**Kick-off: folding camera quadcopter**

Travelling film-makers buy our camera gear in shops and then ask what flies. We will sell them a folding quadcopter with a wide and a telephoto camera, steadied about three axes. Plan for 100,000 a year.

**Carrying**
- Take-off mass below 900 g, the limit of the flying class our buyers are licensed for.
- Folded, propellers not counted, it goes into 250 x 120 x 105 mm.
- It unfolds by hand, with no tool and no separate lock, and the arms stay put in flight.

**Flying**
- Hover for 40 minutes on 115 W. The battery is 15.4 V nominal, to suit our chargers.
- 6.5 N of thrust from each rotor at full throttle.
- It sees obstacles all round, above and below.
- Dry weather, -10 to 40 °C. It also copies films while standing in still air.

**Filming**
- The camera modules are chosen: a wide one of 22 g with a 13 mm barrel, and a telephoto of 7 g with an 11.4 mm barrel.
- The view goes from straight down to 30° up. It stays level in a 35° bank and evens out 20° of yaw each way.
- It carries a 5 g filter, changed by hand.

**Battery and ports**
- Under 100 Wh, so that it may fly as cabin baggage. Housing rated V-0. Changed by hand.
- USB-C for charging and data, and a microSD card.

**Cost**
Works cost below €600, of which no more than €80 for all structural and mechanical parts.

**Means**
We run presses, casting cells, moulding, machining, sheet metal, paint and board assembly. Suppliers offer composites, forgings, extrusions, powder metal, springs, rubber, glass, optics, motors and cells.

## Design

## What the brief asks in newtons

At 899 g the aircraft weighs 8.8 N, or 2.2 N a rotor. Full thrust is 4 x 6.5 = 26 N, 2.9 times the weight. Three load cases size the structure:

- **Thrust on an arm:** 6.5 N at 135 mm from a front hinge is 0.88 N·m.
- **Motor reaction:** up to 0.12 N·m, which tries to fold a front arm.
- **Standing in still air:** processor, memory and radio give off 6 + 2 + 2 = 10 W with no wind to cool them.

For energy, 115 W for 40 minutes is 77 Wh. Four 5 Ah cells at 3.85 V give exactly that and stay under 100 Wh.

## Fitting 238 mm propellers into a 120 mm parcel

| Choice | Taken | Alternative | Why it loses |
|---|---|---|---|
| Propellers | 238 mm, two folding blades | 180 mm | Hover power rises as 1/diameter: 115 x 238/180 = 152 W, 30 minutes |
| Folded arms | Front pair back along the shoulders, rear pair forward below them | All at one height | Beams lie side by side: 106 + 2 x 10.4 = 127 mm wide |
| Cells | One stack of four, 40.6 mm wide | Two stacks side by side | 106 + 40.6 = 147 mm wide |
| Camera | In an open bay in the nose | Under the belly | A 37 mm head below the belly makes 112 mm of height |
| Arm beams | Moulded, hollow | Carbon tube | Thrust stresses a moulded beam to about 6 MPa; tubes still need moulded ends and spend the €80 for nothing |

The battery slides out of the tail through a tunnel in the frame. The deck above it ties the flanks and carries the power board. The main board lies under the floor.

## Arms that hold without a lock

The front hinge axes lean 13° outward and the arms turn 108°. The motor leans only in the plane of arm and hinge, so thrust has no moment about the fold axis. Motor reaction and headwind do.

A sprung cam with three ridges sits in notches with 55° flanks. The stops come 6° before each notch, so the spring keeps the arm pressed on its stop. With the sleeve's end play taken up, the spring is pressed 0.95 mm and gives 72 N/mm x 0.95 mm = 68 N. Even at the ridges' mean radius of 2.75 mm it holds 68 x 2.75 x tan 55° = 0.27 N·m.

The rear hinges lie mostly sideways and turn 170°. Thrust lifts the arm onto its stop with 6.5 N x 117 mm = 0.76 N·m. Flanks of 35° are enough there.

The front pin is 3.5 mm thick. Thrust puts about 83 N on its foot, 9.4 mm from the journal. That is 0.78 N·m and 185 MPa: steel, not plastic.

## Torque, axis by axis

| Axis | Needs | Has |
|---|---|---|
| Rotor | 50 W ideal at 6.5 N on a 238 mm disc | 0.12 N·m x 838 rad/s = 100 W at the peak; bearings preloaded with 8 N |
| Front fold | 0.12 N·m, plus headwind | 0.27 N·m |
| Rear fold, arm hanging | about 45 g x 117 mm = 0.05 N·m | 68 x 2.75 x tan 35° = 0.13 N·m |
| Pan, roll, tilt | balanced head; filter 5 g x 18.5 mm = 0.001 N·m | 0.007 N·m steady, 0.015 peak |

The camera hangs on four soft silicone dampers. The yoke bears it on both sides, by motor and by idler bearing. Magnets park each axis when the power is off.

## Materials and processes at 100,000 a year

| Pieces | Material | Process | What it asks of the shape |
|---|---|---|---|
| Frame, deck, tail cap, arms, roots, legs, hinge covers | PA6-GF30 | Injection moulding | Arm cores draw out at the root, so walls thicken toward the motor |
| Hubs, propeller seats, blades | PA6-GF30, TPU tips | Moulding, overmoulding | Two dovetails hold each tip |
| Skins, lens frame, gimbal caps | PC-ABS | Injection moulding | 1.1 mm hull walls |
| Battery case, power button | PC-ABS V0 | Injection moulding | Case in three pieces, welded |
| Motor bases and bells, belly plate, nose bracket | Aluminium A380 | Die casting | Draft; bearing seats are cut afterwards |
| Pan arm, yoke, camera housing and back | Magnesium AZ91D: 45 g, where aluminium would weigh 67 g | Die casting | The same, and paint against corrosion |
| Hinge posts, sleeves, cams | 42CrMo4 | Metal injection moulding | Post and cam hardened |
| Gimbal plate | 5052-H32 | Stamping | One 1.2 mm thickness |
| Motor shaft; blade rivet | Stainless 420; 304 | Cold heading | Shaft grooved and ground |
| Idler pin | Stainless 303 | Turning | One chucking |
| Springs | Spring steel, 304 | Coiling | Hinge spring has ground ends |
| Port flap; dampers; belly feet | TPU; silicone; NBR | Moulding | Undercuts of flap and dampers strip off |
| Belly windows, lamp lenses; light guide; latches | PC; PC V0; PBT V0 | Injection moulding | Belly windows gated on the inner face |

## Bought in

Motor kits, gimbal motors, bearings, cells, camera modules, sensors, connectors, blower and screws are bought. Eight small cameras watch for obstacles: two at the nose corners, two at the tail corners, two on top and two below. Each sits in a seat keyed to its square body.

## Leads through moving joints

Each arm carries three motor wires, a lamp lead and an antenna cable. At the front they enter through a slot beside the hinge; at the rear they pass round it. The camera leads run through the hollow gimbal motors and a hollow idler pin, so turning only twists them.

## Building and opening it

1. Build motors, arms, camera and battery aside.
2. Screw the front arms to the frame, then the rear posts and arms.
3. Add deck, flap, power and port boards and tail cap.
4. Fit dampers, gimbal plate and nose, hang the camera, and close the top.
5. Fit the main board from below. Its sockets face down, so all leads plug in before heat sink and bottom shell close the belly.
6. Slide in the battery and lock on the propellers.

Six screws open the belly again. Battery, propellers and lens frame come off by hand. The gimbal is largely bonded and is changed whole.

## Check against the brief

| Target | Verdict |
|---|---|
| 100,000 a year | Not shown yet: shaped pieces come from moulds, dies, coilers or bar lathes, but cavities and cycle times, as for 800,000 blades, must be worked out |
| Below 900 g | Missed on the present estimate: the design mass is 899 g, but the pieces add up to about 905 g, although magnesium saves 22 g in gimbal and camera. More than 6 g must still go from frame and skins, and as much again as the leads, the 5 g filter and the small parts on the boards weigh, which are not in the sum. Which walls can be thinner and still stiff enough has to be worked out |
| Folded 250 x 120 x 105 mm | Met: about 220 x 106 x 90 mm |
| By hand, arms hold | By hand met: 115 N x 2.75 mm x tan 55° = 0.45 N·m, 3.3 N at the motor plus friction. Hold in doubt: 0.27 - 0.12 leaves 0.15 N·m for headwind, whose moment must be worked out |
| 40 minutes at 115 W | Missed on the present estimate: at 899 g the 77 Wh just cover it with nothing in reserve, and the extra grams, leads not counted, cost a little more: 115 x (905/899)^1.5 = 116 W, so 39.8 minutes. The cells must also store more per gram, by a landing reserve still to be worked out, and at the same size, as the stack fills its case. That 115 W suffice is unproven: 4 x 10 W ideal and at least 10 W for the boards ask 40/105 = 38% of the drive, to be worked out from motor and propeller curves |
| 6.5 N a rotor | To be tested: the propeller must reach half the ideal efficiency, and only in bursts, as the motor's steady rating is 0.06 N·m |
| Sight all round | Positions provided; coverage to be tested |
| -10 to 40 °C, still air | To be tested; blower and finned plate serve it. Chip temperatures at 40 °C and flight time on cells at -10 °C must be worked out first |
| Dry weather | Met; motors and vents are open, so rain is excluded |
| Camera angles | Met by the axes: 135° down, 100° up, roll 45°, pan 27° each way; but at 20° of yaw the wide picture reaches 20° + atan(8.65/12) = 56° from the nose, and the propellers begin at about 48°. From 10° of yaw on the processor therefore crops it, at 20° to 70% of its width: 20° + atan(0.7 x 8.65/12) = 47°. With 1° to spare on an estimate, the crop must be worked out anew, with corners and bank |
| Chosen cameras, 5 g filter | Cameras met: both barrels have seats, of 13.1 and 11.5 mm. The lens frame twists off, but a frame that holds the filter isn't in the model yet |
| 15.4 V, under 100 Wh, V-0, by hand | Met: 15.4 V, 77 Wh, changed by hand; case, latches and light guide are of V-0 grades, which rules out acetal for the latches. The rating goes by thickness, so V-0 is still to be shown at the case's 1.0 mm wall |
| USB-C, microSD | Card met, plug in doubt: behind the tail flap the USB-C socket sits on the port board and the card slot under it. A plug's body, up to 6.5 mm high, passes the opening's upper edge with 0.2 mm to spare; the board's thickness alone can take 0.16 mm, so the opening must be raised |
| €600 and €80 | Not costed, which must be done before release; moulded arms, castings without machined bodies and moulded-steel hinges serve it |

Weak spots, of which I accept only the second for now:

- Blade tips pass the hull by an estimated 2.5 mm at the rear and 4.6 mm at the front. A strike can bring it down, so all four arms must grow, by what hinge play and bending ask; 250 - 220 = 30 mm of folded length are free for the front pair. The rear pair folds forward, toward the parked camera: that gap must be checked.
- Propellers left on when folded stand outside the 106 mm.
- The hinge spring works close to its solid length and needs a life test. If it breaks, motor reaction can fold a front arm in flight; all four rotors must turn the other way, so that it presses the arm open. The blades' wide trailing halves would then fold inboard, into the top shell, so new folded places for them have to be worked out first. Headwind and a braked rotor still push it shut, so this must be tested with the spring taken out.

## Too heavy, and blades too near the hull

The model that follows doesn't yet have the lighter frame and skins, the denser cells, the longer arms, the reversed rotors, the higher flap opening or the filter's frame. All six hold up its release.

design.py (build123d, millimetres) builds the pieces and their assembly, and ends with product, the parts list, where each made piece names the folder of its shop programs. Its other words: bodies: what moves as one, the first standing still; joins: how the copies of a body hold; joints: a tree, each at 0 in the pose drawn; stops: copies that meet at the end of a range; followers: pushed along until they touch; springs: their two ends; cables: drawn only; order: each copy with the way it comes from, and how far; show: about six seconds of the product at work; limbs: a latch, tab or flap that bends as part of its piece; yearly: how many are made in a year; spec: the ratings, loads, sizes and flows of such a product; drives: what moves each axis; tools: tool points with their payload; balances: it walks, flies, swims or balances. Part 1 of 4:

FILE: design.py
"""Folding camera quadcopter with a twin camera on a three-axis gimbal. The nose points to -y and +x is the port side."""

import math
from functools import cache

from build123d import *


# ---------------------------------------------------------------- general
WALL = 1.1
DRAFT = 0.7
SHUT, DIE_DRAFT = 4, 1.5  # lean of faces on which a mould's halves shut, and of a die casting's pockets
SEAM_GAP = 0.1
INSIDE_R = 0.5  # where two walls of a moulding meet
PILOT, CLEAR, WELL, BOSS = 1.35, 2.0, 3.8, 4.0  # holes and boss of the 1.7 mm thread-forming screw
PILOT_DEPTH = 4.5

# ---------------------------------------------------------------- hull, in its own axes; it stands nose up
NOSE_UP = 3
BELLY_Z, FLOOR_Z, DECK_Z, SEAM_Z = 22.3, 30, 69.6, 78
TUNNEL_X = 22.15
BAY_Y, BAY_LEAN = -80.5, 0.01
# y; then x and z of foot, flank, shoulder and deck edge; z of the crown
UPPER_ROWS = [
    (-151.3, 4, 88.4, 6, 89.4, 5, 90, 3, 90.2, 90.3),
    (-150.6, 8, 86.6, 14.5, 89, 13, 90.7, 8, 90.8, 90.9),
    (-149, 11, 82.6, 20.5, 88.8, 19.3, 91.3, 12, 91.4, 91.5),
    (-146.4, 15.5, 77, 24.6, 88.2, 23.4, 91.9, 15, 92, 92.1),
    (-142.6, 23.5, 75.5, 29, 87, 27.8, 92.5, 19, 92.6, 92.7),
    (-138, 30.3, 75.5, 33.3, 86, 31.6, 93, 22, 93.2, 93.3),
    (-133, 35.6, 75.5, 36.6, 85, 34.6, 93.4, 24, 93.7, 94),
    (-128, 38.9, 75.5, 38.5, 84, 36.4, 93.6, 25, 94.1, 94.7),
    (-120, 40.1, 75.5, 39.5, 84, 37.4, 93.6, 25, 94.6, 95.5),
    (-100, 40.3, 75.5, 39.7, 84, 37.6, 93.4, 25, 94.9, 96.2),
    (-77, 40.5, 75.5, 39.7, 84, 37.6, 92.6, 24.7, 94.3, 96),
    (-58, 40, 75.5, 38.5, 80.5, 31.6, 86.6, 24, 93.3, 95.2),
    (-28, 36.6, 75.5, 35.3, 80, 29.4, 85.4, 23.2, 90.9, 93.1),
    (-4, 33.3, 75.5, 32.2, 79.8, 27.5, 84.2, 22.6, 88.8, 91),
    (18, 29.8, 75.5, 29, 79.5, 25.6, 82.9, 22, 86.2, 88.2),
]
NOSE_SEAM = [(0, -142.6, 9), (20, -140.8, 6), (42, -126)]
TAIL_SEAM = [(34, 20.5), (21.5, 6.4, 2), (0, 5.2, 9)]
GATE_TAB = [(25.2, 8.8), (31.2, 15.6), (31.2, 18.6), (25.2, 11.8)]  # in the top shell's rear corner, clear of the frame
SCOOP_X, SCOOP_Y, SCOOP_Z = 20.5, -124, 91.8
SCOOP_SLOTS, SCOOP_PITCH = 12, 3.1
GILL, GILL_PITCH = [(23.2, -10.8), (30.1, -3.6), (29.7, 0.4), (23.1, -6.6)], (-0.8, 9.4)
# y; then x and z of foot, flank, shoulder and roof edge; z of the roof's middle
TAIL_ROWS = [
    (3, 30.5, 66, 31.3, 78, 26.9, 83.5, 22.3, 87.8, 89.7),
    (16, 28, 66, 29.7, 78, 26.5, 84, 21.5, 86, 86.8),
    (26, 27.2, 66, 29.2, 78, 27.3, 84, 19, 85, 84.6),
    (36, 26.6, 66, 29, 78, 27, 83.6, 17, 84, 83),
    (53, 24, 66, 27, 78, 25, 81.5, 15, 81.3, 80.6),
]
TAIL_FOOT_Z = 69.8
TAIL_FACE = [(49.4, TAIL_FOOT_Z), (44.8, 81)]  # y and z of the sloping face that holds the port flap
FLAP_X, FLAP_Z = 10.6, 79.6
TETHER_X, TETHER_HOOK, TETHER_POST_Y, FLAP_TRAVEL = (8.3, 9.2), 1.2, (42, 44), 13  # the flap's two straps run past posts on the deck
GRILLE_X, GRILLE_Y, GRILLE_SLOTS, GRILLE_PITCH = 9.3, (6.6, 23.4), 6, 3
EYE_TURN = 45  # the corner cameras look out diagonally
NOSE_EYE, TAIL_EYE, TOP_EYE = (31.2, -138.7, 85.8), (26.6, 41.7, 79.6), (20.3, 23.6, 86.2)
EYE_D, EYE_BEZEL, EYE_LENGTH, TOP_EYE_D, TOP_EYE_BEZEL, NOSE_SEAT = 13.4, 3, 5.3, 11.6, 1.2, 6.4
EYE_BODY, TOP_EYE_BODY, EYE_PLAY = 9, 7, 0.06  # square bodies, which key each camera in its seat
BRACKET_Y, BRACKET_Z = (-139.5, -134.6), (85.1, 86.3, 89.3)  # web and rib of the nose cameras' bracket
NOSE_CATCH = (4, -142.05, 85.6, 0.5)  # half width, y and z of the ledge that holds the top shell's front, and the barb
TUB_Y = (-77, -58, -28, -4, 16, 33)
# z, y of the front and of the rear end, and the half width at each of TUB_Y
TUB_LEVELS = [
    (FLOOR_Z, -88.3, 39.1, (25.6,) * 6),
    (57, -90.3, 39.45, (26.5,) * 6),
    (72.4, -94, 39.7, (28.5, 28.5, 28.5, 28.4, 28.2, 27.2)),
    (76.2, -99, 39.8, (39.6, 38.7, 35.3, 32.2, 29.3, 27.6)),
    (SEAM_Z, -101, 39.9, (40.2, 39.3, 35.9, 32.7, 29.6, 27.8)),
]
TAIL_SLANT = [(15.5, SEAM_Z), (33, TAIL_FOOT_Z)]
SHOULDER_LEVELS = [
    (52, [(24, -90), (38.6, -92.4, 2), (39.8, -84, 3), (38.5, -72, 3), (27, -62), (24, -62)]),
    (69.5, [(24, -95.5), (39.9, -96, 2), (42.4, -85, 4), (40, -71, 3), (28.5, -61), (24, -61)]),
    (75.4, [(24, -102), (40, -101, 2), (42.5, -85, 4), (40.1, -70, 3), (32, -59), (24, -59)]),
    (SEAM_Z - 0.3, [(24, -105), (40.05, -104, 2), (40.5, -85, 4), (39.4, -69, 3), (33, -58), (24, -58)]),
]
# z; inner and outer x, front and rear y
SHOULDER_ROOM = [(60, 27.2, 37.2, -92.6, -90.8), (69.5, 27, 38.4, -94.5, -90.6), (75.4, 26.8, 38.8, -99.2, -88.8), (77, 26.7, 38.9, -99.8, -88.6)]
CHIN_PLATE = [(0, -146.6, 8), (19, -145.2, 6), (32.5, -136.8, 5), (39.6, -125, 5), (40.1, -98)]
JOWL_LEVELS = [
    (73.2, [(24.6, -135, 1), (28.5, -133, 2), (31, -124, 3), (31, -94.5), (24.6, -94.5)]),
    (SEAM_Z - 1.1, [(18.5, -144, 1), (32.2, -136.3, 4), (39.1, -124.8, 4), (39.6, -98.5), (24.6, -98.5)]),
]
EAR_Z = 48.1
EAR_LEVELS = [
    (EAR_Z, [(22, 25.45), (25.8, 25.45), (25.8, 7), (37.3, 23, 2), (37.2, 39.6, 2), (34.4, 43.6, 2), (22, 51.6)]),
    (51.2, [(22, 25.5), (25.9, 25.5), (25.9, 6.5), (37.4, 23, 2), (37.3, 39.6, 2), (34.4, 43.6, 2), (22, 51.9)]),
    (55.6, [(22, 25.6), (26, 25.6), (26, 10), (26.9, 23, 1), (26.9, 37, 1), (26.4, 43, 1), (22, 51.5)]),
]
CHEEK_Y = 17  # the cheek's front edge leans 3 degrees
MOUTH_LEVELS = [(FLOOR_Z, 23.5, 24.3, 47.6), (EAR_Z + 1, 23.8, 25.42, 49.9)]  # z, half width, front and rear end of the battery tunnel's mouth
CHEEK_LEVELS = [
    (25.5, [(18, 16.45), (22.5, 16.45), (23, 21), (24.2, 39, 1), (20, 46.6), (18, 46.6)]),
    (FLOOR_Z + 0.4, [(18, 16.7), (25.65, 16.7), (26.3, 21), (33.5, 38.9, 1), (22, 49.2), (18, 49.2)]),
    (EAR_Z - SEAM_GAP, [(18, 17.7), (26.2, 17.7), (26.55, 21), (34.9, 41.7, 1), (22, 51.5), (18, 51.5)]),
]
# z, half width, front and rear end, corner
BELLY_LEVELS = [(BELLY_Z, 21.6, -65, 46.4, 1.6), (27.4, 25.2, -90.3, 48.4, 4), (FLOOR_Z, 25.6, -91.1, 49.1, 4)]
FLANK_WIRES = (-74.6, 65.4, 5)  # y, z and diameter
VENT_Y, VENT_Z = (-3.5, 3.5), (36, 45)
RIB_X, RIB_Y = 24.9, (-56, -36, 11)  # guide ribs of the battery tunnel
GUSSET_Y = (-78.8, -72.3, -66.2, -61, -56)  # lead the front hinges' moment into the flank
SHELL_SCREWS = [(29.4, -99.5, 80.2), (30.9, -31, SEAM_Z)]
NOSE_SCREW, BRACKET_SCREW = (18, -136.5, 80.2), (23, -127.5, 80.2)
FLANK_SCREW_Y, FLANK_SCREW_Z, FLANK_SEAT_X, DECK_LUG_X = (1.4, 26), 67.5, 26.6, (22.9, 25.5)
PACK_STOP_X, PLUG_TONGUE = 5.5, (-77.4, -75.4, 56.6)  # two ribs stop the pack and hold its plug
BELLY_SCREWS = [(19.5, -76), (23.9, RIB_Y[1]), (23.9, RIB_Y[2])]
DECK_SCREWS = [(RIB_X, RIB_Y[0]), (RIB_X, RIB_Y[2])]
TAIL_SCREW = (18.5, 1.5, 80.5)

# ---------------------------------------------------------------- belly plate
SINK_X, SINK_Y, SINK_Z, FIN_Z = 20, (-63.5, 46), 23.4, 21.2
FINS, FIN_PITCH, FIN_W = 13, 3.15, 1.2
BELLY_EYE_Y, BELLY_EYE_Z, BELLY_WINDOW_Y, BELLY_WINDOW = (-38.5, 9), 22.1, (-57.5, 33), (23, 8.6)
BELLY_FOOT = (17.3, 22, 4.4, 22, 17.4)  # x, y, width, length, z of the sole
BOARD_SCREWS, BOARD_PROP = [(16, -37), (16, 12)], (9.5, -65.5)  # the main board is screwed under the floor
SINK_TAB_X, SINK_TABS = 20.95, [(-62, -41), (-31, 6), (16, 40)]  # rest on the bottom shell
SINK_SLOT = (1.5, 2.6)

# ---------------------------------------------------------------- boards and units
PCB = 1.0
MAIN_BOARD_Z, MAIN_BOARD = 26.9, (38, -72, 42)  # width, front and rear end
POWER_BOARD_Z, POWER_BOARD = 74.3, (44, -78.6, -20)
POWER_SCREWS = [(18.5, -68), (18.5, -30.5)]
SATELLITE_AT, SATELLITE_BOARD, SATELLITE_SCREW = (0, -54, 86), (38, -16, 38), (15.5, 9)  # it reaches aft, to keep the compass from the motors' currents
PORT_BOARD_Z, PORT_BOARD_T, PORT_BOARD, PORT_SCREWS = 72.9, 1.6, (27, 0, 44.5), [(10.4, 3.2), (10.4, 22)]
PACK_BOARD_AT, PACK_BOARD = (0, 44.4, 46), (39.6, 22)
PROCESSOR_Y, SSD_Y = -23.4, -8.5
FAN = (25, 5)
IMU_Y = -10
PLUG_Z = 63.5
# where leads meet the boards
PHASE_X, PHASE_Y = 13.4, ((-62.8, -58.6, -54.4), (-44.1, -39.9, -35.7))
LAMP_PAD_X, LAMP_PAD_Y = 19.4, (-50.5, -48)
POWER_LINK, CHARGE_PADS, CHARGE_PLUG = (-14.8, -75.2), (-12, -22.6), (0, 2.8)
MAIN_PLUGS = {"port": (-5.6, -68.8), "camera": (5.8, -68.8), "nose": (4.2, -63), "power": (-13.6, -63.4), "gimbal": (14, -63.4), "satellite": (-14.4, -57.6), "inertial": (-14.4, -52.4), "fan": (14.4, -57.6)}
COAX_X, COAX_Y = 16, (19, 28)
SATELLITE_PLUG, PORT_PLUG, TAIL_PLUG, BELLY_PLUG = (0, -12.6), (0, 24), (10.2, 31), (15.6, -7.6)
TAB_X, TAB_Z, PACK_OUT_Z, PACK_DATA, PACK_PROBE = 7.4, [38.1 + 4.6 * n for n in range(4)], (52.6, 40.4), (-15, 54), (15, 55)

# ---------------------------------------------------------------- battery
PACK_X, PACK_Y, PACK_Z, PACK_SPLIT, PACK_WALL = 22.2, (-72.5, 40), (FLOOR_Z + WALL, 69.2), 57.8, 1.0
PACK_TONGUE = (-69, 32)
SOCKET_X, SOCKET_EAR, SOCKET_PLAY = 10, (12.5, -71.35, -69.35), 0.05  # the socket's two ears: their end, front and back
SOCKET_RIB, SOCKET_RIB_Z = 0.9, 59  # two angled ribs of the lid hold the ears against its front wall
PROP_BACK, PROP_RAKE = 46.6, 3.2  # rear face of the posts that hold the pack board
CELL, CELL_Y = (40.6, 97, 8.5), -14.8  # with room to swell
PACK_FACE = [(49.3, PACK_Z[0]), (52.6, 47), (52.4, 56), (48.4, PACK_Z[1])]
LATCH_Z, LATCH_H, LATCH_BACK, LATCH_TRAVEL, LATCH_RIB_X, LATCH_SPRING_Y = 62.6, 8.6, 19.4, 1.8, 11, 43.6
LATCH_Y, LATCH_SKIRT = (35, 46.85), (13.2, 0.85)  # two skirts lengthen its guide: their end and thickness
BUTTON_AT, BUTTON = (-12.8, 50), (10.4, 8.4)
BUTTON_LEAF, BUTTON_GAP = (19, -3.8, -2), 0.4  # its root and edges; from plunger to switch
LEVEL_LAMP_X = [5.7 * k - 2.7 for k in range(4)]

# ---------------------------------------------------------------- arms
FRONT_HINGE, FRONT_DROOP, FRONT_SWEEP, FRONT_FOLD = (34.7, -82.2, 64), 13, 18.7, 108
FRONT_SEAT = (135, 4.5)  # along the arm and above its axis
KNUCKLE_R, KNUCKLE_Z = 6.2, (-6, 6.5)
FRONT_FLANGE_Z, FRONT_FLANGE_T, FRONT_POST_SCREWS = 74.8, 2.4, [(33.6, -75.2), (33.6, -69.4)]
# depth under the knuckle, and plan of the hinge cover about the hinge's axis
COVER_LEVELS = [
    (0, [(-6.65, -10.4), (6.9, -10.4, 2.5), (6.9, 9, 2.5), (-6.65, 20)]),
    (2, [(-6.2, -10.2), (6.6, -10.2, 2.5), (6.6, 8.6, 2.5), (-6.2, 19.6)]),
    (11, [(-4.4, -7.4), (-3.1, -7.4, 0.6), (-3.1, 12.4, 0.6), (-4.4, 15)]),
]
REAR_HINGE, REAR_TOE, REAR_FOLD = (31, 32, 39.3), 22, 170
REAR_CROSS, REAR_SWEEP, REAR_DROOP, REAR_ROLL = 6.5, 45.3, 9.8, 5
REAR_SEAT = (128, 5.6)
REAR_POST_SCREWS, INSERT = [(-2.6, -6.4), (-3.6, 6.4)], (3, 4)  # a brass insert's diameter and length
REAR_SLEEVE, REAR_STOP = 3.5, 10.4  # how far the sleeve stands out, and the stop flat reaches aft of the axis
MOTOR_LEAN = 7
# y (aft) and z of each corner of the beam, at its root and at its tip
FRONT_SECTION = ([(5.9, 0, 2), (5.7, 5.2), (4.2, 6.5), (-2.8, 6.5, 2), (-5.9, 0.6, 2), (-0.2, -8.3, 2), (5.6, -8.3)],
                 [(5.2, 0, 2), (5, 4.9), (3.7, 6.1), (-2.5, 6.1, 2), (-5.2, 0.6, 2), (-0.4, -7.4, 2), (4.9, -7.4)])
REAR_SECTION = ([(6, 0, 1), (5.8, 3.6), (0.5, 7.7), (-4.6, 7.4, 2), (-6, 0, 2), (-0.8, -7.9, 2), (5.5, -7.4)],
                [(5.2, 0, 1), (5, 3.2), (0.5, 6.7), (-4, 6.5, 2), (-5.2, 0, 2), (-0.8, -6.2, 2), (4.8, -5.9)])
FRONT_SEAM, REAR_SEAM = (19.5, 52, 0), (15, 46, -9)  # where the oblique seam crosses the beam's axis, its slant and its roll
BEAM_WALL, SPIGOT = 0.95, 9
POD_R, POD_H, POD_FLOOR = 12.3, 10.5, 1.5
POD_SCREW, CAP_X, CAP_T = (-7.6, 5.7), -1.3, 2.6
BUMPER_X = 109
LEG_SCREW, LEG_LUG_Y = (0.8, 10.6, -7.7), (6.2, 9.4)  # where its head bears, in the pod's aft side
LEG_PULL = 16.6
# z; from and to along the arm; half width
LEG_ROWS = [(-POD_H - 0.1, -7.6, 10.2, 5.6), (-17, -6.2, 8.2, 4.9), (-46.7, -14.1, -5.8, 3.5)]
FOOT_ROWS = [(-POD_H - 0.1, 3.6, 12.5, 4.1), (-15.9, 5.8, 11.6, 3)]
LAMP, LEG_LAMP, FOOT_LAMP = (5, 11), (8.1, -17.5, LEG_PULL), (12.8, -9, 0)  # width and length; x, z and slant

# ---------------------------------------------------------------- hinge cartridge
CAM_D, CAM_BACK, CAM_RIDGE, CAM_RELIEF, CAM_NOTCH = 7.4, 4.8, 0.9, 0.3, 1.1
HINGE_PIN_D, JOURNAL, HINGE_BORE, HINGE_FLOOR, FLANGE_T = 3.5, 2.5, 11.3, 1.2, 1.5
FRONT_LOBES, REAR_LOBES = 3, 2
FRONT_NOTCH, REAR_NOTCH = (55, 1.1), (35, 0)  # slope of the flanks and width of the floor; the front ones are steep, because they hold the motors' torque
SLEEVE_D, SLEEVE_KEY, HINGE_PLAY = 8.8, (2, 5.2, -4, -10.5), 0.06  # the key: width, reach, and its ends from the mouth
SPLINES, SPLINE_W, SPLINE_R = 6, 1.2, 3.15
HINGE_SPRING = (6.1, 1.2, 7.6)  # outside, wire, free length, with ground ends

# ---------------------------------------------------------------- motors and propellers, from the motor's seat
MOTOR_D, BASE_T, TUBE_D, TUBE_TOP = 24.6, 2.2, 9, 11.6
MOTOR_SCREW_R, MOTOR_SCREW_TURNS, MOTOR_WIRE_R = 7.5, (0, 100, -100), 7.4
SHAFT_D, BEARING_D, BEARING_W, SHOULDER_D = 3, 7, 3, 6.25
SHAFT_PLAY, SHAFT_PRESS = 0.02, 0.03  # the shaft slips through the inner rings and is pressed into the bell
WAVE = (6, 3.2, 0.1, 0.3)  # wave washer: outside, inside, strip and fitted height
WIRE_SLEEVE = (3.76, 0.28, 3.1)  # keeps the wires off the base
SHIM = (4.2, 0.2)  # keeps the clip off the outer ring
STATOR_D, STATOR_Z, SLOTS, MAGNETS = 20, (4, 11.6), 12, 14
CAN_Z, BELL_TOP, CAN_SEAT = (2.8, 12.4), 16, 22.96
SEAT_SCREW_R, SEAT_TOP, LUG_Z = 8.9, 19.2, (16.9, 18.1)
HUB_Z, PLATE_Z = (20, 22), (25.8, 28)
PIVOT_R, PIVOT_D, BLADE_ROOT_T = 9.5, 3, 3.5
# Radius of a hub's barrel and lugs. One hand has the thicker barrel and the other the longer lugs, so neither enters the wrong seat
CCW_KEY, CW_KEY, LUG_ARC = (5.1, 6.3), (4.4, 7), 44
PROP_SPRING, SPRING_SPIGOT = (6.4, 0.55, 8.5), (5.4, 1.1)  # the spring's closed end is pressed over the bell's spigot
# along the blade from its pivot; y and z of the leading and of the trailing edge; thickness
BLADE_ROWS = [
    (1.9, 2.8, 0, -2.8, 0, 3.0),
    (7, 3.9, 0.3, -4.3, -0.5, 2.9),
    (12, 6.4, 1.4, -9, -3.4, 2.5),
    (20, 9.4, 2.4, -16, -7.4, 2.2),
    (35, 9.4, 2.4, -15.4, -6.2, 1.9),
    (60, 7.6, 2.2, -13.2, -3.6, 1.6),
    (85, 5.2, 1.9, -11.2, -1.9, 1.35),
    (100, 2.8, 1.6, -10, -0.9, 1.2),
    (109.6, -1.2, 1.0, -9.2, -0.4, 1.1),
]
TIP_X = 104.5
# two dovetails hold the soft tip against the spin
TIP_JOINT = [(101, 9), (101, 0.2), (99, 0.8), (99, -2.2), (101, -1.6), (101, -2.5), (TIP_X, -4.5), (TIP_X, -5.3), (106.5, -4.7), (106.5, -7.3), (TIP_X, -6.7), (TIP_X, -16), (115, -16), (115, 9)]
FRONT_ROTOR_TURN, REAR_ROTOR_TURN = 76, 96
BLADE_SWING = (-121, 133)

# ---------------------------------------------------------------- gimbal
TILT_AT, PAN_Y, HEAD_UP = (0, -134, 44.8), -121.5, 3
GIMBAL_PLATE_Z, GIMBAL_PLATE_T, GIMBAL_LEG_Y = 85.6, 1.2, -82.5
DAMPERS, DAMPER_GAP, DAMPER_HOLE = [(20.5, -110, SEAM_Z), (18.5, -88.5, FLOOR_Z + 1.2)], 7.6, 4
DAMPER_R, DAMPER_WALL = 4.1, 0.7
GIMBAL_BELL, GIMBAL_BASE, GIMBAL_MOTOR_H, GIMBAL_PCD = (17.5, 5), (19.6, 2.6), 8, 13
PAN_CUP_R, ROLL_R, ROLL_SEAT = 12, 13.5, 37  # the roll motor's seat lies this far behind the tilt axis
HEAD_X, HEAD_Z, HEAD_FRONT, HEAD_WALL_Y, HEAD_SPLIT, HEAD_BACK = 17.7, (-18.8, 18.6), -18.5, -15.7, 12.5, 19
COLLAR_R, COLLAR_X, POD_X = 11, 22, (22.4, 31)
FACE = [(17.5, 18.4, 4), (-17.5, 18.4, 4), (-17.5, -5.6, 1.5), (-10.5, -13.6, 1.5), (17.5, -13.6, 4)]
WIDE_WINDOW = [(12.6, 6.1, 1), (-10, 6.1, 1), (-14, -5.2, 1), (-9.4, -11, 1), (12.6, -11, 1)]
TELE_WINDOW = [(13, 16.4, 1.5), (-6.2, 16.4, 1.5), (-9.1, 8.6, 0.6), (13, 8.6, 0.6)]
HOOD, HOOD_DEPTH = [(7.6, 2.6, 1), (-7.2, 2.6, 1), (-7.6, -4.4, 1), (-6.6, -8.2, 1), (7.6, -8.2, 1)], 2.2  # floor of the sunshade behind the wide window
WIDE_LENS, TELE_LENS = (0, -3, 13), (3, 11.3, 11.4)  # x, z, barrel
FRAME_AXIS_Z, FRAME_TURN = 1, 18
HOOK_STEM, HOOK_TIP, HOOK_T, HOOK_RIDGE = (-4, -2.2), 2.3, 1, 0.4  # bayonet of the lens frame
HOOK_X = [(14.1, 15.7), (13.2, 14.8)]  # unequal, so that it goes on one way only
HEAD_SCREWS = [(13.8, 14.6), (-13.8, 14.6), (13.8, -14.6)]
WIDE_EARS, TELE_EARS, EAR_SEAT, EAR_T = [(6.5, -14.7), (-8.6, 7.1)], [(-4.9, 14.2), (11, 7.6)], 18, 1.2  # each module is screwed to two posts
SENSOR_BACK, SENSOR_PAD_Z, HEAD_GYRO, HEAD_GYRO_Z = 24, -3.8, (12, 8, 2.5), 7.6
IDLER_X, IDLER_D, IDLER_BEARING = 23.2, 4, (9, 4)
IDLER_PIN_D, IDLER_BORE = IDLER_D - 0.02, 2.8  # room for retaining compound
PAN_RANGE, ROLL_RANGE, TILT_RANGE = 27, 45, (-135, 100)
PAN_LUG, ROLL_LUG, TILT_PIN = (3, 13.5, 15.9), (10.5, 12.4, 3.6), (2, 8, 7.5)  # stops that spare the cables
YOKE_TOP = 5
# Switched off, each axis runs to one stop, outside its working range, and a pair of magnets holds it there
PAN_MAGNET, ROLL_MAGNET, TILT_MAGNET = (2, 19, 81), (2, 11.7, -19), (3, 6.9, -18)  # diameter, radius and angle of the moving magnet
MAGNET_L, MAGNET_GAP, MAGNET_PLAY = 3, 0.3, 0.05


# ================================================================ shapes that the pieces are drawn with
SIDE = Plane.YZ  # sketches in y and z, extruded along x
FRONT = Plane.XZ  # sketches in x and z, extruded toward the nose


def tan(degrees):
    return math.tan(math.radians(degrees))


def polar(r, degrees):
    return r * math.cos(math.radians(degrees)), r * math.sin(math.radians(degrees))


def swung(u, v, degrees):
    c, s = polar(1, degrees)
    return u * c - v * s, u * s + v * c


def outline(points, at=Plane.XY, z=0.0, soft=0.0, arcs=False):
    """A closed wire through (u, v) or (u, v, soft); each corner is eased over that length."""
    spots = [at.from_local_coords((p[0], p[1], z)) for p in points]
    bends = []
    for k, here in enumerate(spots):
        before, after = spots[k - 1] - here, spots[(k + 1) % len(spots)] - here
        ease = min(points[k][2] if len(points[k]) > 2 else soft, 0.48 * before.length, 0.48 * after.length)
        bends.append((here + before.normalized() * ease, here, here + after.normalized() * ease, ease))
    edges = []
    for (start, here, end, ease), following in zip(bends, bends[1:] + bends[:1]):
        if ease:
            edges.append(Edge.make_tangent_arc(start, here - start, end) if arcs else Edge.make_bezier(start, here, end))
        edges.append(Edge.make_line(end, following[0]))
    return Wire(edges)


def inset(points, by):
    """The polygon with every side moved inward."""
    ring = points[1:] + points[:1]
    way = math.copysign(1, sum(a[0] * b[1] - b[0] * a[1] for a, b in zip(points, ring)))
    normals = [Vector(a[1] - b[1], b[0] - a[0]).normalized() * way for a, b in zip(points, ring)]
    moves = [(normals[k - 1] + n) * (by / (1 + normals[k - 1].dot(n))) for k, n in enumerate(normals)]
    return [(p[0] + m.X, p[1] + m.Y, *(max(s - 0.7 * by, 0.3) for s in p[2:])) for p, m in zip(points, moves)]


def whole(half):
    """A polygon from its half at +x."""
    return half + [(-p[0], *p[1:]) for p in reversed(half) if p[0]]


def rect(u0, u1, v0, v1, *corner):
    return [(u0, v0, *corner), (u1, v0, *corner), (u1, v1, *corner), (u0, v1, *corner)]


def stack(levels, at=Plane.XY, soft=0.0, ruled=True):
    """A solid through polygons, each given with its height."""
    return Solid.make_loft([outline(points, at, z, soft) for z, points in levels], ruled)


def prism(points, z0, z1, draft=0.0, at=Plane.XY):
    """The polygon at z0 drawn to z1, growing smaller by the draft."""
    foot = outline(points, at, z0, arcs=True)
    if not draft:
        return Solid.extrude(Face(foot), at.z_dir * (z1 - z0))
    return Solid.make_loft([foot, outline(inset(points, abs(z1 - z0) * tan(draft)), at, z1, arcs=True)], True)


def slab(x0, x1, y0, y1, z0, z1, draft=0.0, r=0.0, at=Plane.XY):
    return prism(rect(x0, x1, y0, y1, *([r] if r else [])), z0, z1, draft, at)


def peg(u, v, d, z0, z1, draft=0.0, at=Plane.XY):
    """A round pin, boss or hole, d across at z0."""
    foot = Plane(at.from_local_coords((u, v, z0)), at.x_dir, at.z_dir * math.copysign(1, z1 - z0))
    high = abs(z1 - z0)
    return Solid.make_cone(d / 2, d / 2 - high * tan(draft), high, foot) if draft else Solid.make_cylinder(d / 2, high, foot)


def turned(profile, at=Plane.XY, start=0.0, angle=360.0):
    """A profile of (radius, height) revolved about the plane's normal."""
    return at.location * Rot(0, 0, start) * Solid.revolve(Face(outline(profile, FRONT, arcs=True)), angle, Axis.Z)


def ring(outer, inner, z0, z1):
    return turned(rect(inner / 2, outer / 2, z0, z1))


def rounded(room, chosen):
    """A moulding's room with a fillet on the chosen edges."""
    return room.fillet(INSIDE_R, room.edges().filter_by(chosen))


def pair(*solids):
    """Each solid and its twin on the other side."""
    return [twin for s in solids for twin in (s, s.mirror(Plane.YZ))]


def both(places):
    return [(side * p[0], *p[1:]) for p in places for side in (1, -1)]


def eased(rows, count):
    """Rows at even steps on curves through the given ones that never overshoot them."""
    steps = [math.hypot(b[0] - a[0], max(abs(v - u) for u, v in zip(a[1:], b[1:]))) for a, b in zip(rows, rows[1:])]
    rates = [[(v - u) / h for u, v in zip(a, b)] for a, b, h in zip(rows, rows[1:], steps)]
    slopes = [rates[0], *([2 * p * q / (p + q) if p * q > 0 else 0 for p, q in zip(a, b)] for a, b in zip(rates, rates[1:])), rates[-1]]
    out = []
    for i in range(count):
        s, k = i * sum(steps) / (count - 1), 0
        while k < len(steps) - 1 and s > steps[k]:
            s, k = s - steps[k], k + 1
        t, h = s / steps[k], steps[k]
        out.append([(1 + 2 * t) * (1 - t) ** 2 * a + t * (1 - t) ** 2 * h * p + t * t * (3 - 2 * t) * b + t * t * (t - 1) * h * q
                    for a, b, p, q in zip(rows[k], rows[k + 1], slopes[k], slopes[k + 1])])
    return out


def other_hand(piece):
    with BuildPart() as twin:
        add(piece)
        mirror(about=Plane.XZ, mode=Mode.REPLACE)
    return twin.part


# ================================================================ frames of reference; the port side is drawn
HULL = Rot(-NOSE_UP, 0, 0)
FRONT_AXLE = Pos(FRONT_HINGE) * Rot(0, FRONT_DROOP, 0)
FRONT_ARM = FRONT_AXLE * Rot(0, 0, -FRONT_SWEEP)
FRONT_MOUTH = Pos(0, 0, KNUCKLE_Z[1])  # the cartridge in the front arm
REAR_AXLE = Pos(REAR_HINGE) * Rot(0, 0, -REAR_TOE)  # x is the hinge's axis
REAR_BEAM = Pos(REAR_CROSS, 0, 0) * Rot(0, 0, REAR_SWEEP + REAR_TOE) * Rot(0, REAR_DROOP, 0) * Rot(REAR_ROLL, 0, 0)
REAR_ARM = REAR_AXLE * REAR_BEAM
REAR_MOUTH = Pos(-REAR_SLEEVE, 0, 0) * Rot(0, -90, 0)
HEAD = Pos(TILT_AT) * Rot(-HEAD_UP, 0, 0)
LEG_SCREW_AT = Pos(LEG_SCREW) * Rot(-90, 0, 0)  # from the motor's seat


def motor_seat(seat):
    return Pos(seat[0], 0, seat[1]) * Rot(0, -MOTOR_LEAN, 0)


def eye_plane(at, way):
    """A corner camera's face; way is -1 at the nose and 1 at the tail."""
    across, along = polar(1, EYE_TURN)
    return Plane(at, (0, 0, 1), (across, way * along, 0))


def lamp_plane(lamp):
    return Plane(Pos(lamp[0], 0, lamp[1]) * Rot(0, 90 + lamp[2], 0))


# ================================================================ hull
def hull_section(row, foot=0.5):
    _, x0, z0, x1, z1, x2, z2, x3, z3, crown = row
    return whole([(x0, z0, foot), (x1, z1, 2), (x2, z2, 2), (x3, z3, 1.8), (0, crown, 11)])


@cache
def upper_skin(wall=0.0):
    """The outside of nose cover and top shell, or what lies a wall's thickness under it."""
    rows = eased(UPPER_ROWS[2:] if wall else UPPER_ROWS, 44)
    steep = [min(max((-124 - r[0]) / 22, 0), 1) for r in rows]  # at the nose the wall lies across the sections
    return stack([(-r[0] - wall * s * 0.8, inset(hull_section(r), wall)) for r, s in zip(rows, steep)], FRONT, ruled=False)


def scoop(wall=0.0):
    """The air scoop in the nose."""
    floor = Plane(Pos(0, SCOOP_Y, SCOOP_Z - wall) * Rot(-4, 0, 0))
    return stack([(0, rect(-SCOOP_X + 2 - wall, SCOOP_X - 2 + wall, -16, -3.2 + wall / 2, 1.5)),
                  (5, rect(-SCOOP_X - 1.5 - wall, SCOOP_X + 1.5 + wall, -17, 2 + wall / 2, 3))], floor)


def shell_plan():
    return whole(inset_seam(NOSE_SEAM, SEAM_GAP) + [(46, -126), (46, 20.5)] + inset_seam(TAIL_SEAM, -SEAM_GAP))


def inset_seam(seam, by):
    return [(p[0], p[1] + by, *p[2:]) for p in seam]


@cache
def make_top_shell():
    satellite = both([(SATELLITE_SCREW[0], SATELLITE_AT[1] + SATELLITE_SCREW[1], SATELLITE_AT[2] + PCB)])
    half, edge, ledge, barb = NOSE_CATCH
    hook = [(edge + 0.1, 92), (edge + 0.1, ledge + 0.05), (edge - barb, ledge - 0.15), (edge - barb, ledge - 0.5), (edge + 0.2, ledge - 2), (edge + 1.1, ledge - 2), (edge + 1.25, 92)]
    bosses = both(SHELL_SCREWS) + satellite
    room = upper_skin(WALL).cut(scoop(WALL), prism(GATE_TAB, SEAM_Z - 0.5, 90, -DRAFT), *[peg(x, y, BOSS, z - 0.01 * (z == SEAM_Z), 99, -DRAFT) for x, y, z in bosses])
    with BuildPart() as shell:
        add(upper_skin())
        add(prism(shell_plan(), SEAM_Z, 100), mode=Mode.INTERSECT)
        add(room, mode=Mode.SUBTRACT)
        add(scoop(), mode=Mode.SUBTRACT)
        with Locations((0, SCOOP_Y - 1.9, SCOOP_Z)), GridLocations(SCOOP_PITCH, 0, SCOOP_SLOTS, 1):
            Box(2.1, 2.6, 10, mode=Mode.SUBTRACT)
        add(pair(*[prism([(x + k * GILL_PITCH[0], y + k * GILL_PITCH[1], 0.7) for x, y in GILL], 79, 92) for k in (0, 1)]), mode=Mode.SUBTRACT)
        add(prism(hook, -half, half, at=SIDE) & slab(-half, half, -150, -130, 92, 80, SHUT))
        add([peg(x, y, PILOT, z - 1, z + PILOT_DEPTH) for x, y, z in bosses], mode=Mode.SUBTRACT)
    return shell.part


def nose_brow():
    """The swelling round a nose camera, drawn back along the mould's pull."""
    face = eye_plane(NOSE_EYE, -1)
    rims = [Wire.make_circle(r, Plane(face.origin + Vector(0, back, 0), face.x_dir, face.z_dir)) for r, back in ((7.2, -0.4), (8, 0.9), (8.2, 12))]
    return Solid.make_loft(rims, True)


@cache
def nose_cover_blank():
    (x, y, z), (half, edge, ledge, _) = NOSE_SCREW, NOSE_CATCH
    lugs = pair(slab(x - 2, x + 2, z, z + 4.6, -y - 2.4, 152, -DRAFT, 0.5, FRONT))
    with BuildPart() as nose:
        add(upper_skin())
        add(pair(nose_brow()))
        add(prism(whole([(0, -156), (46, -156), (46, -126), *reversed(NOSE_SEAM)]), SEAM_Z, 100), mode=Mode.INTERSECT)
        add(upper_skin(WALL), mode=Mode.SUBTRACT)
        add([lug & upper_skin(0.5) for lug in [*lugs, slab(-half, half, ledge, ledge + 1, -edge, 152, -DRAFT, at=FRONT)]])
    return nose.part


@cache
def make_nose_cover():
    x, y, z = NOSE_SCREW
    face = eye_plane(NOSE_EYE, -1)
    with BuildPart() as nose:
        add(nose_cover_blank())
        add(pair(peg(0, 0, EYE_D + 0.3, 5, -NOSE_SEAT, at=face), peg(x, y, PILOT, z - 1, z + 5)), mode=Mode.SUBTRACT)  # drilled
    return nose.part


CRADLE = Plane(Pos(*NOSE_EYE[:2], 0) * Rot(0, 0, -EYE_TURN))  # x runs along the port nose camera


def cradle_pocket():
    half = (EYE_BODY + EYE_PLAY) / 2
    return slab(1.5 - EYE_LENGTH, 0, -half, half, NOSE_EYE[2] - EYE_BODY / 2, 92, -0.6, at=CRADLE)


@cache
def make_nose_bracket():
    """Holds the two nose cameras to each other, clear of the cover: each lies on a floor, against a wall and between cheeks"""
    (x, y, foot), (front, back), (low, high, top) = BRACKET_SCREW, BRACKET_Y, BRACKET_Z
    wall, half = 0.1 - EYE_LENGTH, EYE_BODY / 2 + 1.2
    strut = [(x - 1.2, y - 1.2), (x + 2.9, back - 2.9), (x + 4.7, back - 1.2), (x + 0.9, y + 0.2)]
    with BuildPart() as bracket:
        add([slab(-x - 2.6, x + 2.6, front, back, low, high), slab(-x - 1, x + 1, front, front + 1.3, high, top, 1)])
        add(pair(slab(wall, 0.7 - EYE_BEZEL, -half, half, high, foot, 1, 0.6, CRADLE) & slab(-9, 0.7 - EYE_BEZEL, -9, 9, high, foot, SHUT, at=CRADLE), prism(strut, high, foot, 1), peg(x, y, 4.4, high, foot, 1)))
        add(pair(cradle_pocket(), peg(x, y, 1.6, foot, high)), mode=Mode.SUBTRACT)
    return bracket.part


def tail_plan(wall=0.0):
    (y0, z0), (y1, z1) = TAIL_FACE
    lean = lambda z: (z - z0) * (y1 - y0) / (z1 - z0)
    plan = lambda z: inset(whole([(36, -2), (36, 28.5), (19.5, y0 - 1.2 + lean(z) / 2, 2), (FLAP_X + 2, y0 + lean(z), 1)]), wall)
    return stack([(z, plan(z)) for z in (65, 91)])


@cache
def tail_skin(wall=0.0):
    """The outside of the tail cap; its room has upright sides, so that it draws."""
    rows = eased(TAIL_ROWS, 12)
    if wall:
        flanks = [x0 + (x1 - x0) * min(max((30 - y) / 14, 0), 1) for y, x0, _, x1, *_ in rows]
        rows = [(y, x + 0.3, z0, x, z1, min(x2, x0 - 1), z2 - 0.3, *roof) for x, (y, x0, z0, _, z1, x2, z2, *roof) in zip(flanks, rows)]
    return stack([(-r[0], inset(hull_section(r), wall)) for r in rows], FRONT, ruled=False) & tail_plan(wall)


def tail_horn():
    return turned([(0, 0), (7.9, 0, 0.7), (8.2, -5, 3), (3.5, -17), (0, -17)], eye_plane(TAIL_EYE, 1))


def eye_bore(face):
    """A shoulder for the bezel, and a square hole for the body."""
    half = (EYE_BODY + EYE_PLAY) / 2
    return peg(0, 0, EYE_D + 0.1, 8, 1 - EYE_BEZEL, at=face).fuse(slab(-half, half, -half, half, 0, -4.6, at=face))


def grille_well(wall=0.0):
    floor = Plane(Pos(0, GRILLE_Y[1], 84.2 - wall) * Rot(-10, 0, 0))
    return slab(-GRILLE_X - wall, GRILLE_X + wall, -GRILLE_Y[1], wall, 0, 7, -14, 2 + wall, floor)


def flap_opening():
    return slab(-FLAP_X, FLAP_X, 60, FLAP_Z, -55, -42.5, r=1.5, at=FRONT)


@cache
def make_tail_cap():
    """Glass-filled, because it also holds the four rear cameras to each other."""
    x, y, z = TAIL_SCREW
    (ex, ey, ez), half = TOP_EYE, (TOP_EYE_BODY + EYE_PLAY) / 2
    (y0, z0), (y1, z1) = TAIL_SLANT
    seats = pair(slab(-20, 20, -12, 12, -3.4, 9, at=eye_plane(TAIL_EYE, 1).rotated((1, -1, 0))), peg(ex, ey, TOP_EYE_D + 2.3, ez, ez - TOP_EYE_BEZEL - WALL, 3))
    room = tail_skin(WALL).cut(grille_well(WALL), *seats)
    with BuildPart() as cap:
        add(tail_skin())
        add(pair(tail_horn(), peg(ex, ey, TOP_EYE_D + 2.4, ez, ez - 7, -12)))
        add(room, mode=Mode.SUBTRACT)
        add(prism(whole([*reversed(TAIL_SEAM), (40, 20.5), (40, 60), (0, 60)]), 60, 95), mode=Mode.INTERSECT)
        add(prism([(0, z0), (y0, z0), (y1, z1), (60, z1), (60, 60), (0, 60)], -45, 45, at=SIDE), mode=Mode.SUBTRACT)
        add(grille_well(), mode=Mode.SUBTRACT)
        with Locations((0, sum(GRILLE_Y) / 2, 84)), GridLocations(GRILLE_PITCH, 0, GRILLE_SLOTS, 1):
            Box(1.9, GRILLE_Y[1] - GRILLE_Y[0] - 1.6, 9, mode=Mode.SUBTRACT)
        # two tabs that reach under the top shell
        add(pair(prism([(y - 2.4, z), (7.2, z), (7.3, 85.4), (8.2, 86.9), (6.6, 86.9), (5.9, 85.9), (5.8, z + WALL), (y - 2.4, z + WALL)], x - 3, x + 3, at=SIDE) & slab(x - 2.4, x + 2.4, -9, 9, z, 88, -SHUT)))
        add(pair(peg(x, y, CLEAR, z - 1, z + 3), eye_bore(eye_plane(TAIL_EYE, 1)), peg(ex, ey, TOP_EYE_D + 0.1, ez - TOP_EYE_BEZEL, 92), slab(ex - half, ex + half, ey - half, ey + half, 78, ez)), mode=Mode.SUBTRACT)
        add(flap_opening(), mode=Mode.SUBTRACT)
    return cap.part


def flap_plane():
    (y0, z0), (y1, z1) = TAIL_FACE
    return Plane((0, y0, z0), (-1, 0, 0), (0, z1 - z0, y0 - y1))


SILL_Y = Axis((0, 0, DECK_Z + WALL), (0, 1, 0)).intersect(flap_plane().offset(-WALL)).Y  # the deck's edge stops the flap

@cache
def make_port_flap():
    """Held shut by two barbs. Its straps run between deck and port board; drawn out to their hooks, they let it bend aside."""
    at, wide, high = flap_plane(), FLAP_X - SEAM_GAP, 10
    (inner, outer), hook = TETHER_X, TETHER_POST_Y[0] - FLAP_TRAVEL
    strap = [(inner, SILL_Y + 0.2), (inner, hook - 3), (outer, hook - 3), (outer + TETHER_HOOK, hook - 0.6), (outer + TETHER_HOOK, hook), (outer, hook), (outer, SILL_Y + 0.2)]
    with BuildPart() as flap:
        add(slab(-wide, wide, 0.5, high, 0, -WALL, r=1.4, at=at))
        add(pair(prism([(wide - 1, -0.5), (wide, -0.5), (wide, -WALL - 0.1), (wide + 0.5, -WALL - 0.1), (wide - 0.3, -2.6), (wide - 1, -2.6)], -3, -1, at=Plane(at.origin, at.x_dir, -at.y_dir))))  # barbs
        add(slab(-6, 6, 0, 1.7, 1, -2, r=0.5, at=at), mode=Mode.SUBTRACT)  # nail nick
        add(pair(prism(strap, DECK_Z + WALL, PORT_BOARD_Z - 0.2)))
    return flap.part


def tub(wall=0.0):
    """The middle frame's outside, or its room behind the gimbal bay."""
    levels = []
    for k, (z, front, rear, widths) in enumerate(TUB_LEVELS):
        if wall:
            z, front, rear = z + wall * (1, 0, 0.75, 0.8, 2)[k], BAY_Y + 0.8 + wall - BAY_LEAN * (z - FLOOR_Z), rear - wall
        xs = [w - wall * (1, 1, 0.9, 0.75, 1)[k] for w in widths]
        levels.append((z, whole([(xs[0], front, wall), *zip(xs, TUB_Y), (xs[-1] - 0.1, rear - 0.2), (18, rear)])))
    return stack(levels)


def frame_room():
    """The room less the pack's two forward stops, which are notched for the plug's tongue."""
    stop = stack([(z, rect(PACK_STOP_X - w, PACK_STOP_X + w, BAY_Y + 1, PACK_Y[0] + lean)) for z, w, lean in ((FLOOR_Z + 0.5, 0.8, 0.22), (PLUG_Z - 4.1, 0.5, -0.08))])
    room = tub(WALL).cut(*pair(stop.cut(slab(0, 9, *PLUG_TONGUE, PLUG_Z))))
    at_floor = lambda edge: edge.center().Z < FLOOR_Z + 2 and edge.center().Y < TUB_Y[-1]
    at_root = lambda edge: abs(edge.tangent_at().Z) > 0.9 and edge.center().Y < PLUG_TONGUE[0] - 1 and abs(edge.center().X) < 2 * PACK_STOP_X
    return rounded(room, lambda edge: at_floor(edge) or at_root(edge))


def tunnel():
    return prism(whole([(TUNNEL_X, PACK_Y[0]), (TUNNEL_X, 14), (TUNNEL_X + 0.3, 24), (TUNNEL_X + 0.3, 60)]), FLOOR_Z + WALL, 85, -0.6)


def gimbal_bay(grow=0.0):
    """Open above, below and ahead."""
    return stack([(z, whole([(x + grow, -131, 3), (x + grow, BAY_Y + grow + BAY_LEAN * (z - FLOOR_Z), 0.5)])) for z, x in ((20, 24.2), (57, 25.3), (82, 25.8))])


def arm_pocket():
    """The room in which a front arm swings; its front wall is the stop."""
    stop = [(FRONT_ARM * Pos(x, FRONT_SECTION[0][4][0] + 0.54, 0)).position for x in (3.9, 16)]
    wall = [(p.X, p.Y) for p in (Plane(FRONT_AXLE).to_local_coords(p) for p in stop)]
    return prism([(-14, wall[0][1]), *wall, (14, 30), (-14, 30)], KNUCKLE_Z[1] + 0.3, -25, -DRAFT, Plane(FRONT_AXLE))


def flange_plan(grow=0.0):
    return inset([(31, -86.6, 1), (40.2, -86.6, 1), (40.9, -82, 1), (39.3, -77, 1), (36, -67, 1), (31, -67, 1)], -grow)


def vent_slots():
    return [slab(y - 1.6, y + 1.6, *VENT_Z, 23.5, 30, r=1.2, at=SIDE) for y in VENT_Y]


def flank_wire_hole():
    """Faces the slot in the folded front arm, whose wires slide back through it."""
    return peg(*FLANK_WIRES, 25.6, 29, -DRAFT, SIDE)


def flank_screw_holes():
    return [peg(y, FLANK_SCREW_Z, d, x, 30, at=SIDE) for y in FLANK_SCREW_Y for d, x in ((CLEAR, 25), (WELL - 0.3, FLANK_SEAT_X))]


def shoulder_room():
    return stack([(z, [(inner, front + 0.3), (outer, front), (outer, back), (inner, back + 0.4)]) for z, inner, outer, front, back in SHOULDER_ROOM])


def ear_room():
    """The ear stays solid over the stop and round the post's inserts."""
    room = stack([(EAR_Z - 1, [(24, 26), (27, 23.5), (35.4, 24), (35.4, 31.5), (24, 36)]), (EAR_Z + 3, [(24.2, 26.2), (27.1, 23.8), (32.3, 24.2), (32.3, 32.2), (24.2, 35.6)])])
    return room.cut(*[peg(x, y, 2 * INSERT[0], EAR_Z, 56, -1) for x, y in rear_post_screws()])


def under_ear():
    return stack([(EAR_Z, rect(23.2, 40, CHEEK_Y + 0.25, 60)), (25, rect(22.9, 40, CHEEK_Y - 1.05, 60))])


def rear_post_screws():
    return [tuple((REAR_AXLE * Pos(s, t, 0)).position)[:2] for s, t in REAR_POST_SCREWS]


@cache
def make_middle_frame():
    (y0, z0), (y1, z1) = TAIL_SLANT
    under_cover = slab(-30, 30, -30, 30, KNUCKLE_Z[0] - 0.1, -30, at=Plane(FRONT_AXLE))
    shoulder = stack(SHOULDER_LEVELS).cut(arm_pocket(), under_cover)
    screw_cups = both([*SHELL_SCREWS, NOSE_SCREW, BRACKET_SCREW])
    with BuildPart() as frame:
        add(tub())
        add(pair(shoulder))
        add(prism(whole(CHIN_PLATE), SEAM_Z, SEAM_Z - 1.2, 20))
        add(pair(stack(JOWL_LEVELS)))
        add(pair(stack([(74.5, rect(27.3, 30.4, -123.5, -104, 1)), (SEAM_Z + 0.2, rect(27.1, 37.6, -125, -103, 1))])), mode=Mode.SUBTRACT)
        add(pair(FRONT_ARM * Rot(0, 0, FRONT_FOLD) * slab(22, 24.4, -3.5, 10.5, -FRONT_SECTION[0][0][0] + 0.02, -10.5, -2, at=FRONT)))  # stops the folded arm
        add(frame_room(), mode=Mode.SUBTRACT)
        add(pair(*[room.cut(peg(*SHELL_SCREWS[0][:2], WELL + 2, SEAM_Z + 3, 60, -1)) for room in (shoulder_room(), slab(24, 39, -100, -78, 76, 80, -2))]), mode=Mode.SUBTRACT)
        add(prism([(y0, z0 + 3), (y0, z0), (y1, z1), (60, z1), (60, z0 + 3)], -45, 45, at=SIDE), mode=Mode.SUBTRACT)
        # rear hinge ears, and the mouth of the battery tunnel between them
        add(pair(under_ear()), mode=Mode.SUBTRACT)
        add(stack([(z, rect(-x, x, front, rear)) for z, x, front, rear in MOUTH_LEVELS]))
        add(pair(stack(EAR_LEVELS)))
        add(pair(ear_room(), peg(29.4, 17.6, 4.4, EAR_Z - 1, EAR_Z + 3, 3)), mode=Mode.SUBTRACT)
        # guide ribs, which also take the screws of deck and belly
        add(pair(*[stack([(FLOOR_Z + 0.5, rect(21, 25.1, y - 2.2, y + 2.2)), (57, rect(21, 26, y - 1.9, y + 1.9)), (DECK_Z, rect(21, 27.6, y - 1.75, y + 1.75))]) for y in RIB_Y]))
        add(rounded(tunnel(), lambda edge: abs(edge.center().X) > 20 and edge.center().Z < FLOOR_Z + 2), mode=Mode.SUBTRACT)
        add([gimbal_bay(), peg(0, PAN_Y, 2 * PAN_CUP_R + 2.4, 70, 82)], mode=Mode.SUBTRACT)
        add(prism(whole([(12.5, DECK_Z, 3), (18, 82)]), -BAY_Y - 3, -BAY_Y + 2, at=FRONT), mode=Mode.SUBTRACT)  # the bay's wall ties the front hinges; cables pass this notch
        add(pair(slab(FAN[0] / 2 + 0.15, FAN[0] / 2 + 1.25, BAY_Y - 1.2, BAY_Y + 1, FLOOR_Z, FLOOR_Z + 14, DRAFT)))  # locates the blower
        # screws through the flanks into the deck's lugs
        add(pair(*[slab(DECK_LUG_X[1] + 0.05, 30, y - 2.6, y + 2.6, DECK_Z, 58, -DRAFT) & tub(WALL / 2) for y in FLANK_SCREW_Y]))
        add(pair(*flank_screw_holes()), mode=Mode.SUBTRACT)
        # damper lugs
        (ux, uy, uz), (lx, ly, lz) = DAMPERS
        lower_lug = [(lx - 4, ly - 3.4, 1.5), (22.3, ly - 3.4, 1), (24.58, ly + 0.4), (24.58, BAY_Y + 1.6), (lx - 4, BAY_Y + 1.6)]
        add(pair(slab(ux - 4.2, 27, uy - 4.2, uy + 4.2, uz - 1.2, uz, r=2), prism(lower_lug, lz - 1.2, lz)))
        add([peg(x, y, DAMPER_HOLE, z - 2, z + 1) for x, y, z in both(DAMPERS)], mode=Mode.SUBTRACT)
        # seats of the front hinge posts
        add(pair(prism(flange_plan(1.3), FRONT_FLANGE_Z + 1.25, 73.6) & slab(20, 38.6, -90, -60, 70, 80), *[peg(x, y, 4.6, FRONT_FLANGE_Z + 2, 75, -1) for x, y in FRONT_POST_SCREWS]))
        gusset = [(26.85, 68.6), (27.6, 68.6), (28, 72.7), (37.4, 76.3), (37.4, 76.9), (27, 76.9)]
        add(pair(*[prism(gusset, -y - 1, -y + 1, at=FRONT) & slab(20, 40, y - 0.7, y + 0.7, 68, 78, DRAFT) for y in GUSSET_Y]))
        add(pair(prism(flange_plan(0.1), FRONT_FLANGE_Z, 67, -1), *[peg(x, y, d, z, 80) for x, y in FRONT_POST_SCREWS for d, z in ((2.2, 74), (4.4, FRONT_FLANGE_Z + 2))]), mode=Mode.SUBTRACT)
        add(pair(*[peg(x, y, INSERT[0], EAR_Z - 1, EAR_Z + INSERT[1] + 0.3) for x, y in rear_post_screws()]), mode=Mode.SUBTRACT)
        add(pair(flank_wire_hole()), mode=Mode.SUBTRACT)
        # wells for the screws of top shell, nose and bracket
        add([peg(x, y, WELL + 2, z, z - (3.2 if z > SEAM_Z else 4.2), -1) & slab(-45, 45, -150, 0, 73 if z == SEAM_Z else 70, 90) for x, y, z in screw_cups])
        add([peg(x, y, WELL, z - 1.2, 68, -1) for x, y, z in screw_cups] + [peg(x, y, CLEAR, z - 2, z + 1) for x, y, z in screw_cups], mode=Mode.SUBTRACT)
        # floor: bosses of the bottom shell and the main board, props behind its plugs, and ways for cables and air
        add([slab(x - 2, x + 2, BAY_Y + 1, y + 2, FLOOR_Z + 5.5, FLOOR_Z + 0.5, -1, 0.6) for x, y in both(BELLY_SCREWS[:1])])
        add([peg(x, y, d, MAIN_BOARD_Z + PCB, FLOOR_Z + 0.5, -2) for places, d in ((BOARD_SCREWS, BOSS), ([BOARD_PROP], 1.8)) for x, y in both(places)])
        add([peg(x, y, PILOT, MAIN_BOARD_Z, FLOOR_Z + 2) for x, y in both(BOARD_SCREWS)], mode=Mode.SUBTRACT)
        add([peg(x, y, PILOT, FLOOR_Z - 1, FLOOR_Z + PILOT_DEPTH) for x, y in both(BELLY_SCREWS)], mode=Mode.SUBTRACT)
        add([peg(x, y, PILOT, DECK_Z + 1, DECK_Z - PILOT_DEPTH) for x, y in both(DECK_SCREWS)], mode=Mode.SUBTRACT)
        add(pair(slab(PACK_STOP_X + 1.5, 16.4, -77.8, -73.2, 28, 33, r=1)), mode=Mode.SUBTRACT)
        add(pair(*vent_slots()), mode=Mode.SUBTRACT)
    return frame.part


def belly(wall=0.0):
    rise = (wall, wall, 3 * wall)
    plan = lambda x, y0, y1, r: whole([(x, y0, r), (x, y1 - 1.6 * r, 0.8), (x - 0.95 * r, y1, 0.8)])
    return stack([(z + up, inset(plan(*sizes), wall * k)) for (z, *sizes), up, k in zip(BELLY_LEVELS, rise, (0.4, 0.9, 1))])


def cheek(wall=0.0):
    """The bottom shell's rise under a rear hinge."""
    rise = (wall, wall / 2, 2 * wall)
    return stack([(z + up, [(14, p[1]) if wall and p[0] == 18 else q for p, q in zip(points, inset(points, wall * k))]) for (z, points), up, k in zip(CHEEK_LEVELS, rise, (0.5, 1, 1))])


def hinge_notch():
    """Where a rear arm's root passes through the cheek."""
    return prism(whole([(7.55, -7.9, 7), (8.3, 5.5), (8.5, 7), (8.8, 12)]), -3, 3, at=Plane(REAR_AXLE * SIDE.location))


def damper_notch():
    """Room for a lower damper's barb"""
    x, y, _ = DAMPERS[1]
    return slab(x - 2.7, x + 2.7, y - 4, y, FLOOR_Z - 1.3, FLOOR_Z + 1, -1)


@cache
def make_bottom_shell():
    cups, (wide, deep) = both(BELLY_SCREWS), FAN
    x, y = wide / 2 - 0.6, BAY_Y - deep + 0.4
    baffle = [slab(-x - 1, x + 1, y - 1, y, FLOOR_Z, 24, -1), *pair(slab(x, x + 1, y - 1, BAY_Y + 1, FLOOR_Z, 24, -1), slab(x, 26, BAY_Y, BAY_Y + 1, FLOOR_Z, 24, -1))]
    with BuildPart() as shell:
        add(belly())
        add(pair(cheek()))
        add(belly(WALL).cut(*pair(slab(23.55, 27, CHEEK_Y - 0.6, CHEEK_Y + 2.15, 20, 40))), mode=Mode.SUBTRACT)
        add(pair(cheek(WALL) & slab(10, 40, CHEEK_Y + 2.05, 47.4, 20, 60, -DRAFT / 1.2)), mode=Mode.SUBTRACT)
        add(slab(-23.65, 23.65, 10, 60, FLOOR_Z, 55, -1), mode=Mode.SUBTRACT)  # the tunnel lies between the cheeks
        add(pair(hinge_notch(), peg(*rear_post_screws()[1], 2, 36, 25)), mode=Mode.SUBTRACT)  # a key reaches each rear post's aft screw
        add([wall & belly(0.3) & slab(-30, 30, -95, -70, 20, FLOOR_Z - 0.1) for wall in baffle])  # turns the blower's air aft
        add([peg(x, y, WELL + 2, FLOOR_Z, 23, -1) & belly(0.3).fuse(slab(-24.9, 24.9, -85, 15, 29, 31)) for x, y in cups])
        add([peg(x, y, WELL - 0.3, FLOOR_Z - 1.2, 20, -1) for x, y in cups] + [peg(x, y, CLEAR, 27, 31) for x, y in cups], mode=Mode.SUBTRACT)
        add(slab(-SINK_X - 0.15, SINK_X + 0.15, SINK_Y[0] - 0.15, 52, 20, SINK_Z + WALL + 0.15, r=1), mode=Mode.SUBTRACT)
        add(pair(damper_notch()), mode=Mode.SUBTRACT)
    return shell.part


def cover_pockets():
    """Cored from the side that lies on the flank."""
    top = KNUCKLE_Z[0] - 0.15
    side = prism([(-9, top - 1.2), (2.2, top - 1.5), (-3.4, top - 7.9), (-9, top - 8.4)], -20, 20, at=FRONT)
    return [side & slab(y0, y1, -20, 0, -10, 3, 1, at=SIDE) for y0, y1 in ((-6.8, -3.2), (3.2, 9.2))]


@cache
def make_hinge_cover_port():
    """Closes the shoulder from below and bears the foot of the hinge pin. Drawn about the hinge's axis."""
    top = KNUCKLE_Z[0] - 0.15
    with BuildPart() as cover:
        add(stack([(top - down, plan) for down, plan in COVER_LEVELS]))
        add(prism([(9.5, top + 0.1), (21, top - 4.1), (21, top + 0.1)], -9, 9, at=SIDE), mode=Mode.SUBTRACT)  # the folded arm lies here
        add(cover_pockets(), mode=Mode.SUBTRACT)
        add([peg(0, 0, 2.2, top + 1, top - 3), peg(0, 0, 4.4, top - 1.6, top - 14, -1)], mode=Mode.SUBTRACT)
    return cover.part


def deck_bosses():
    return both([(*p, POWER_BOARD_Z) for p in POWER_SCREWS] + [(*p, PORT_BOARD_Z) for p in PORT_SCREWS] + [TAIL_SCREW])
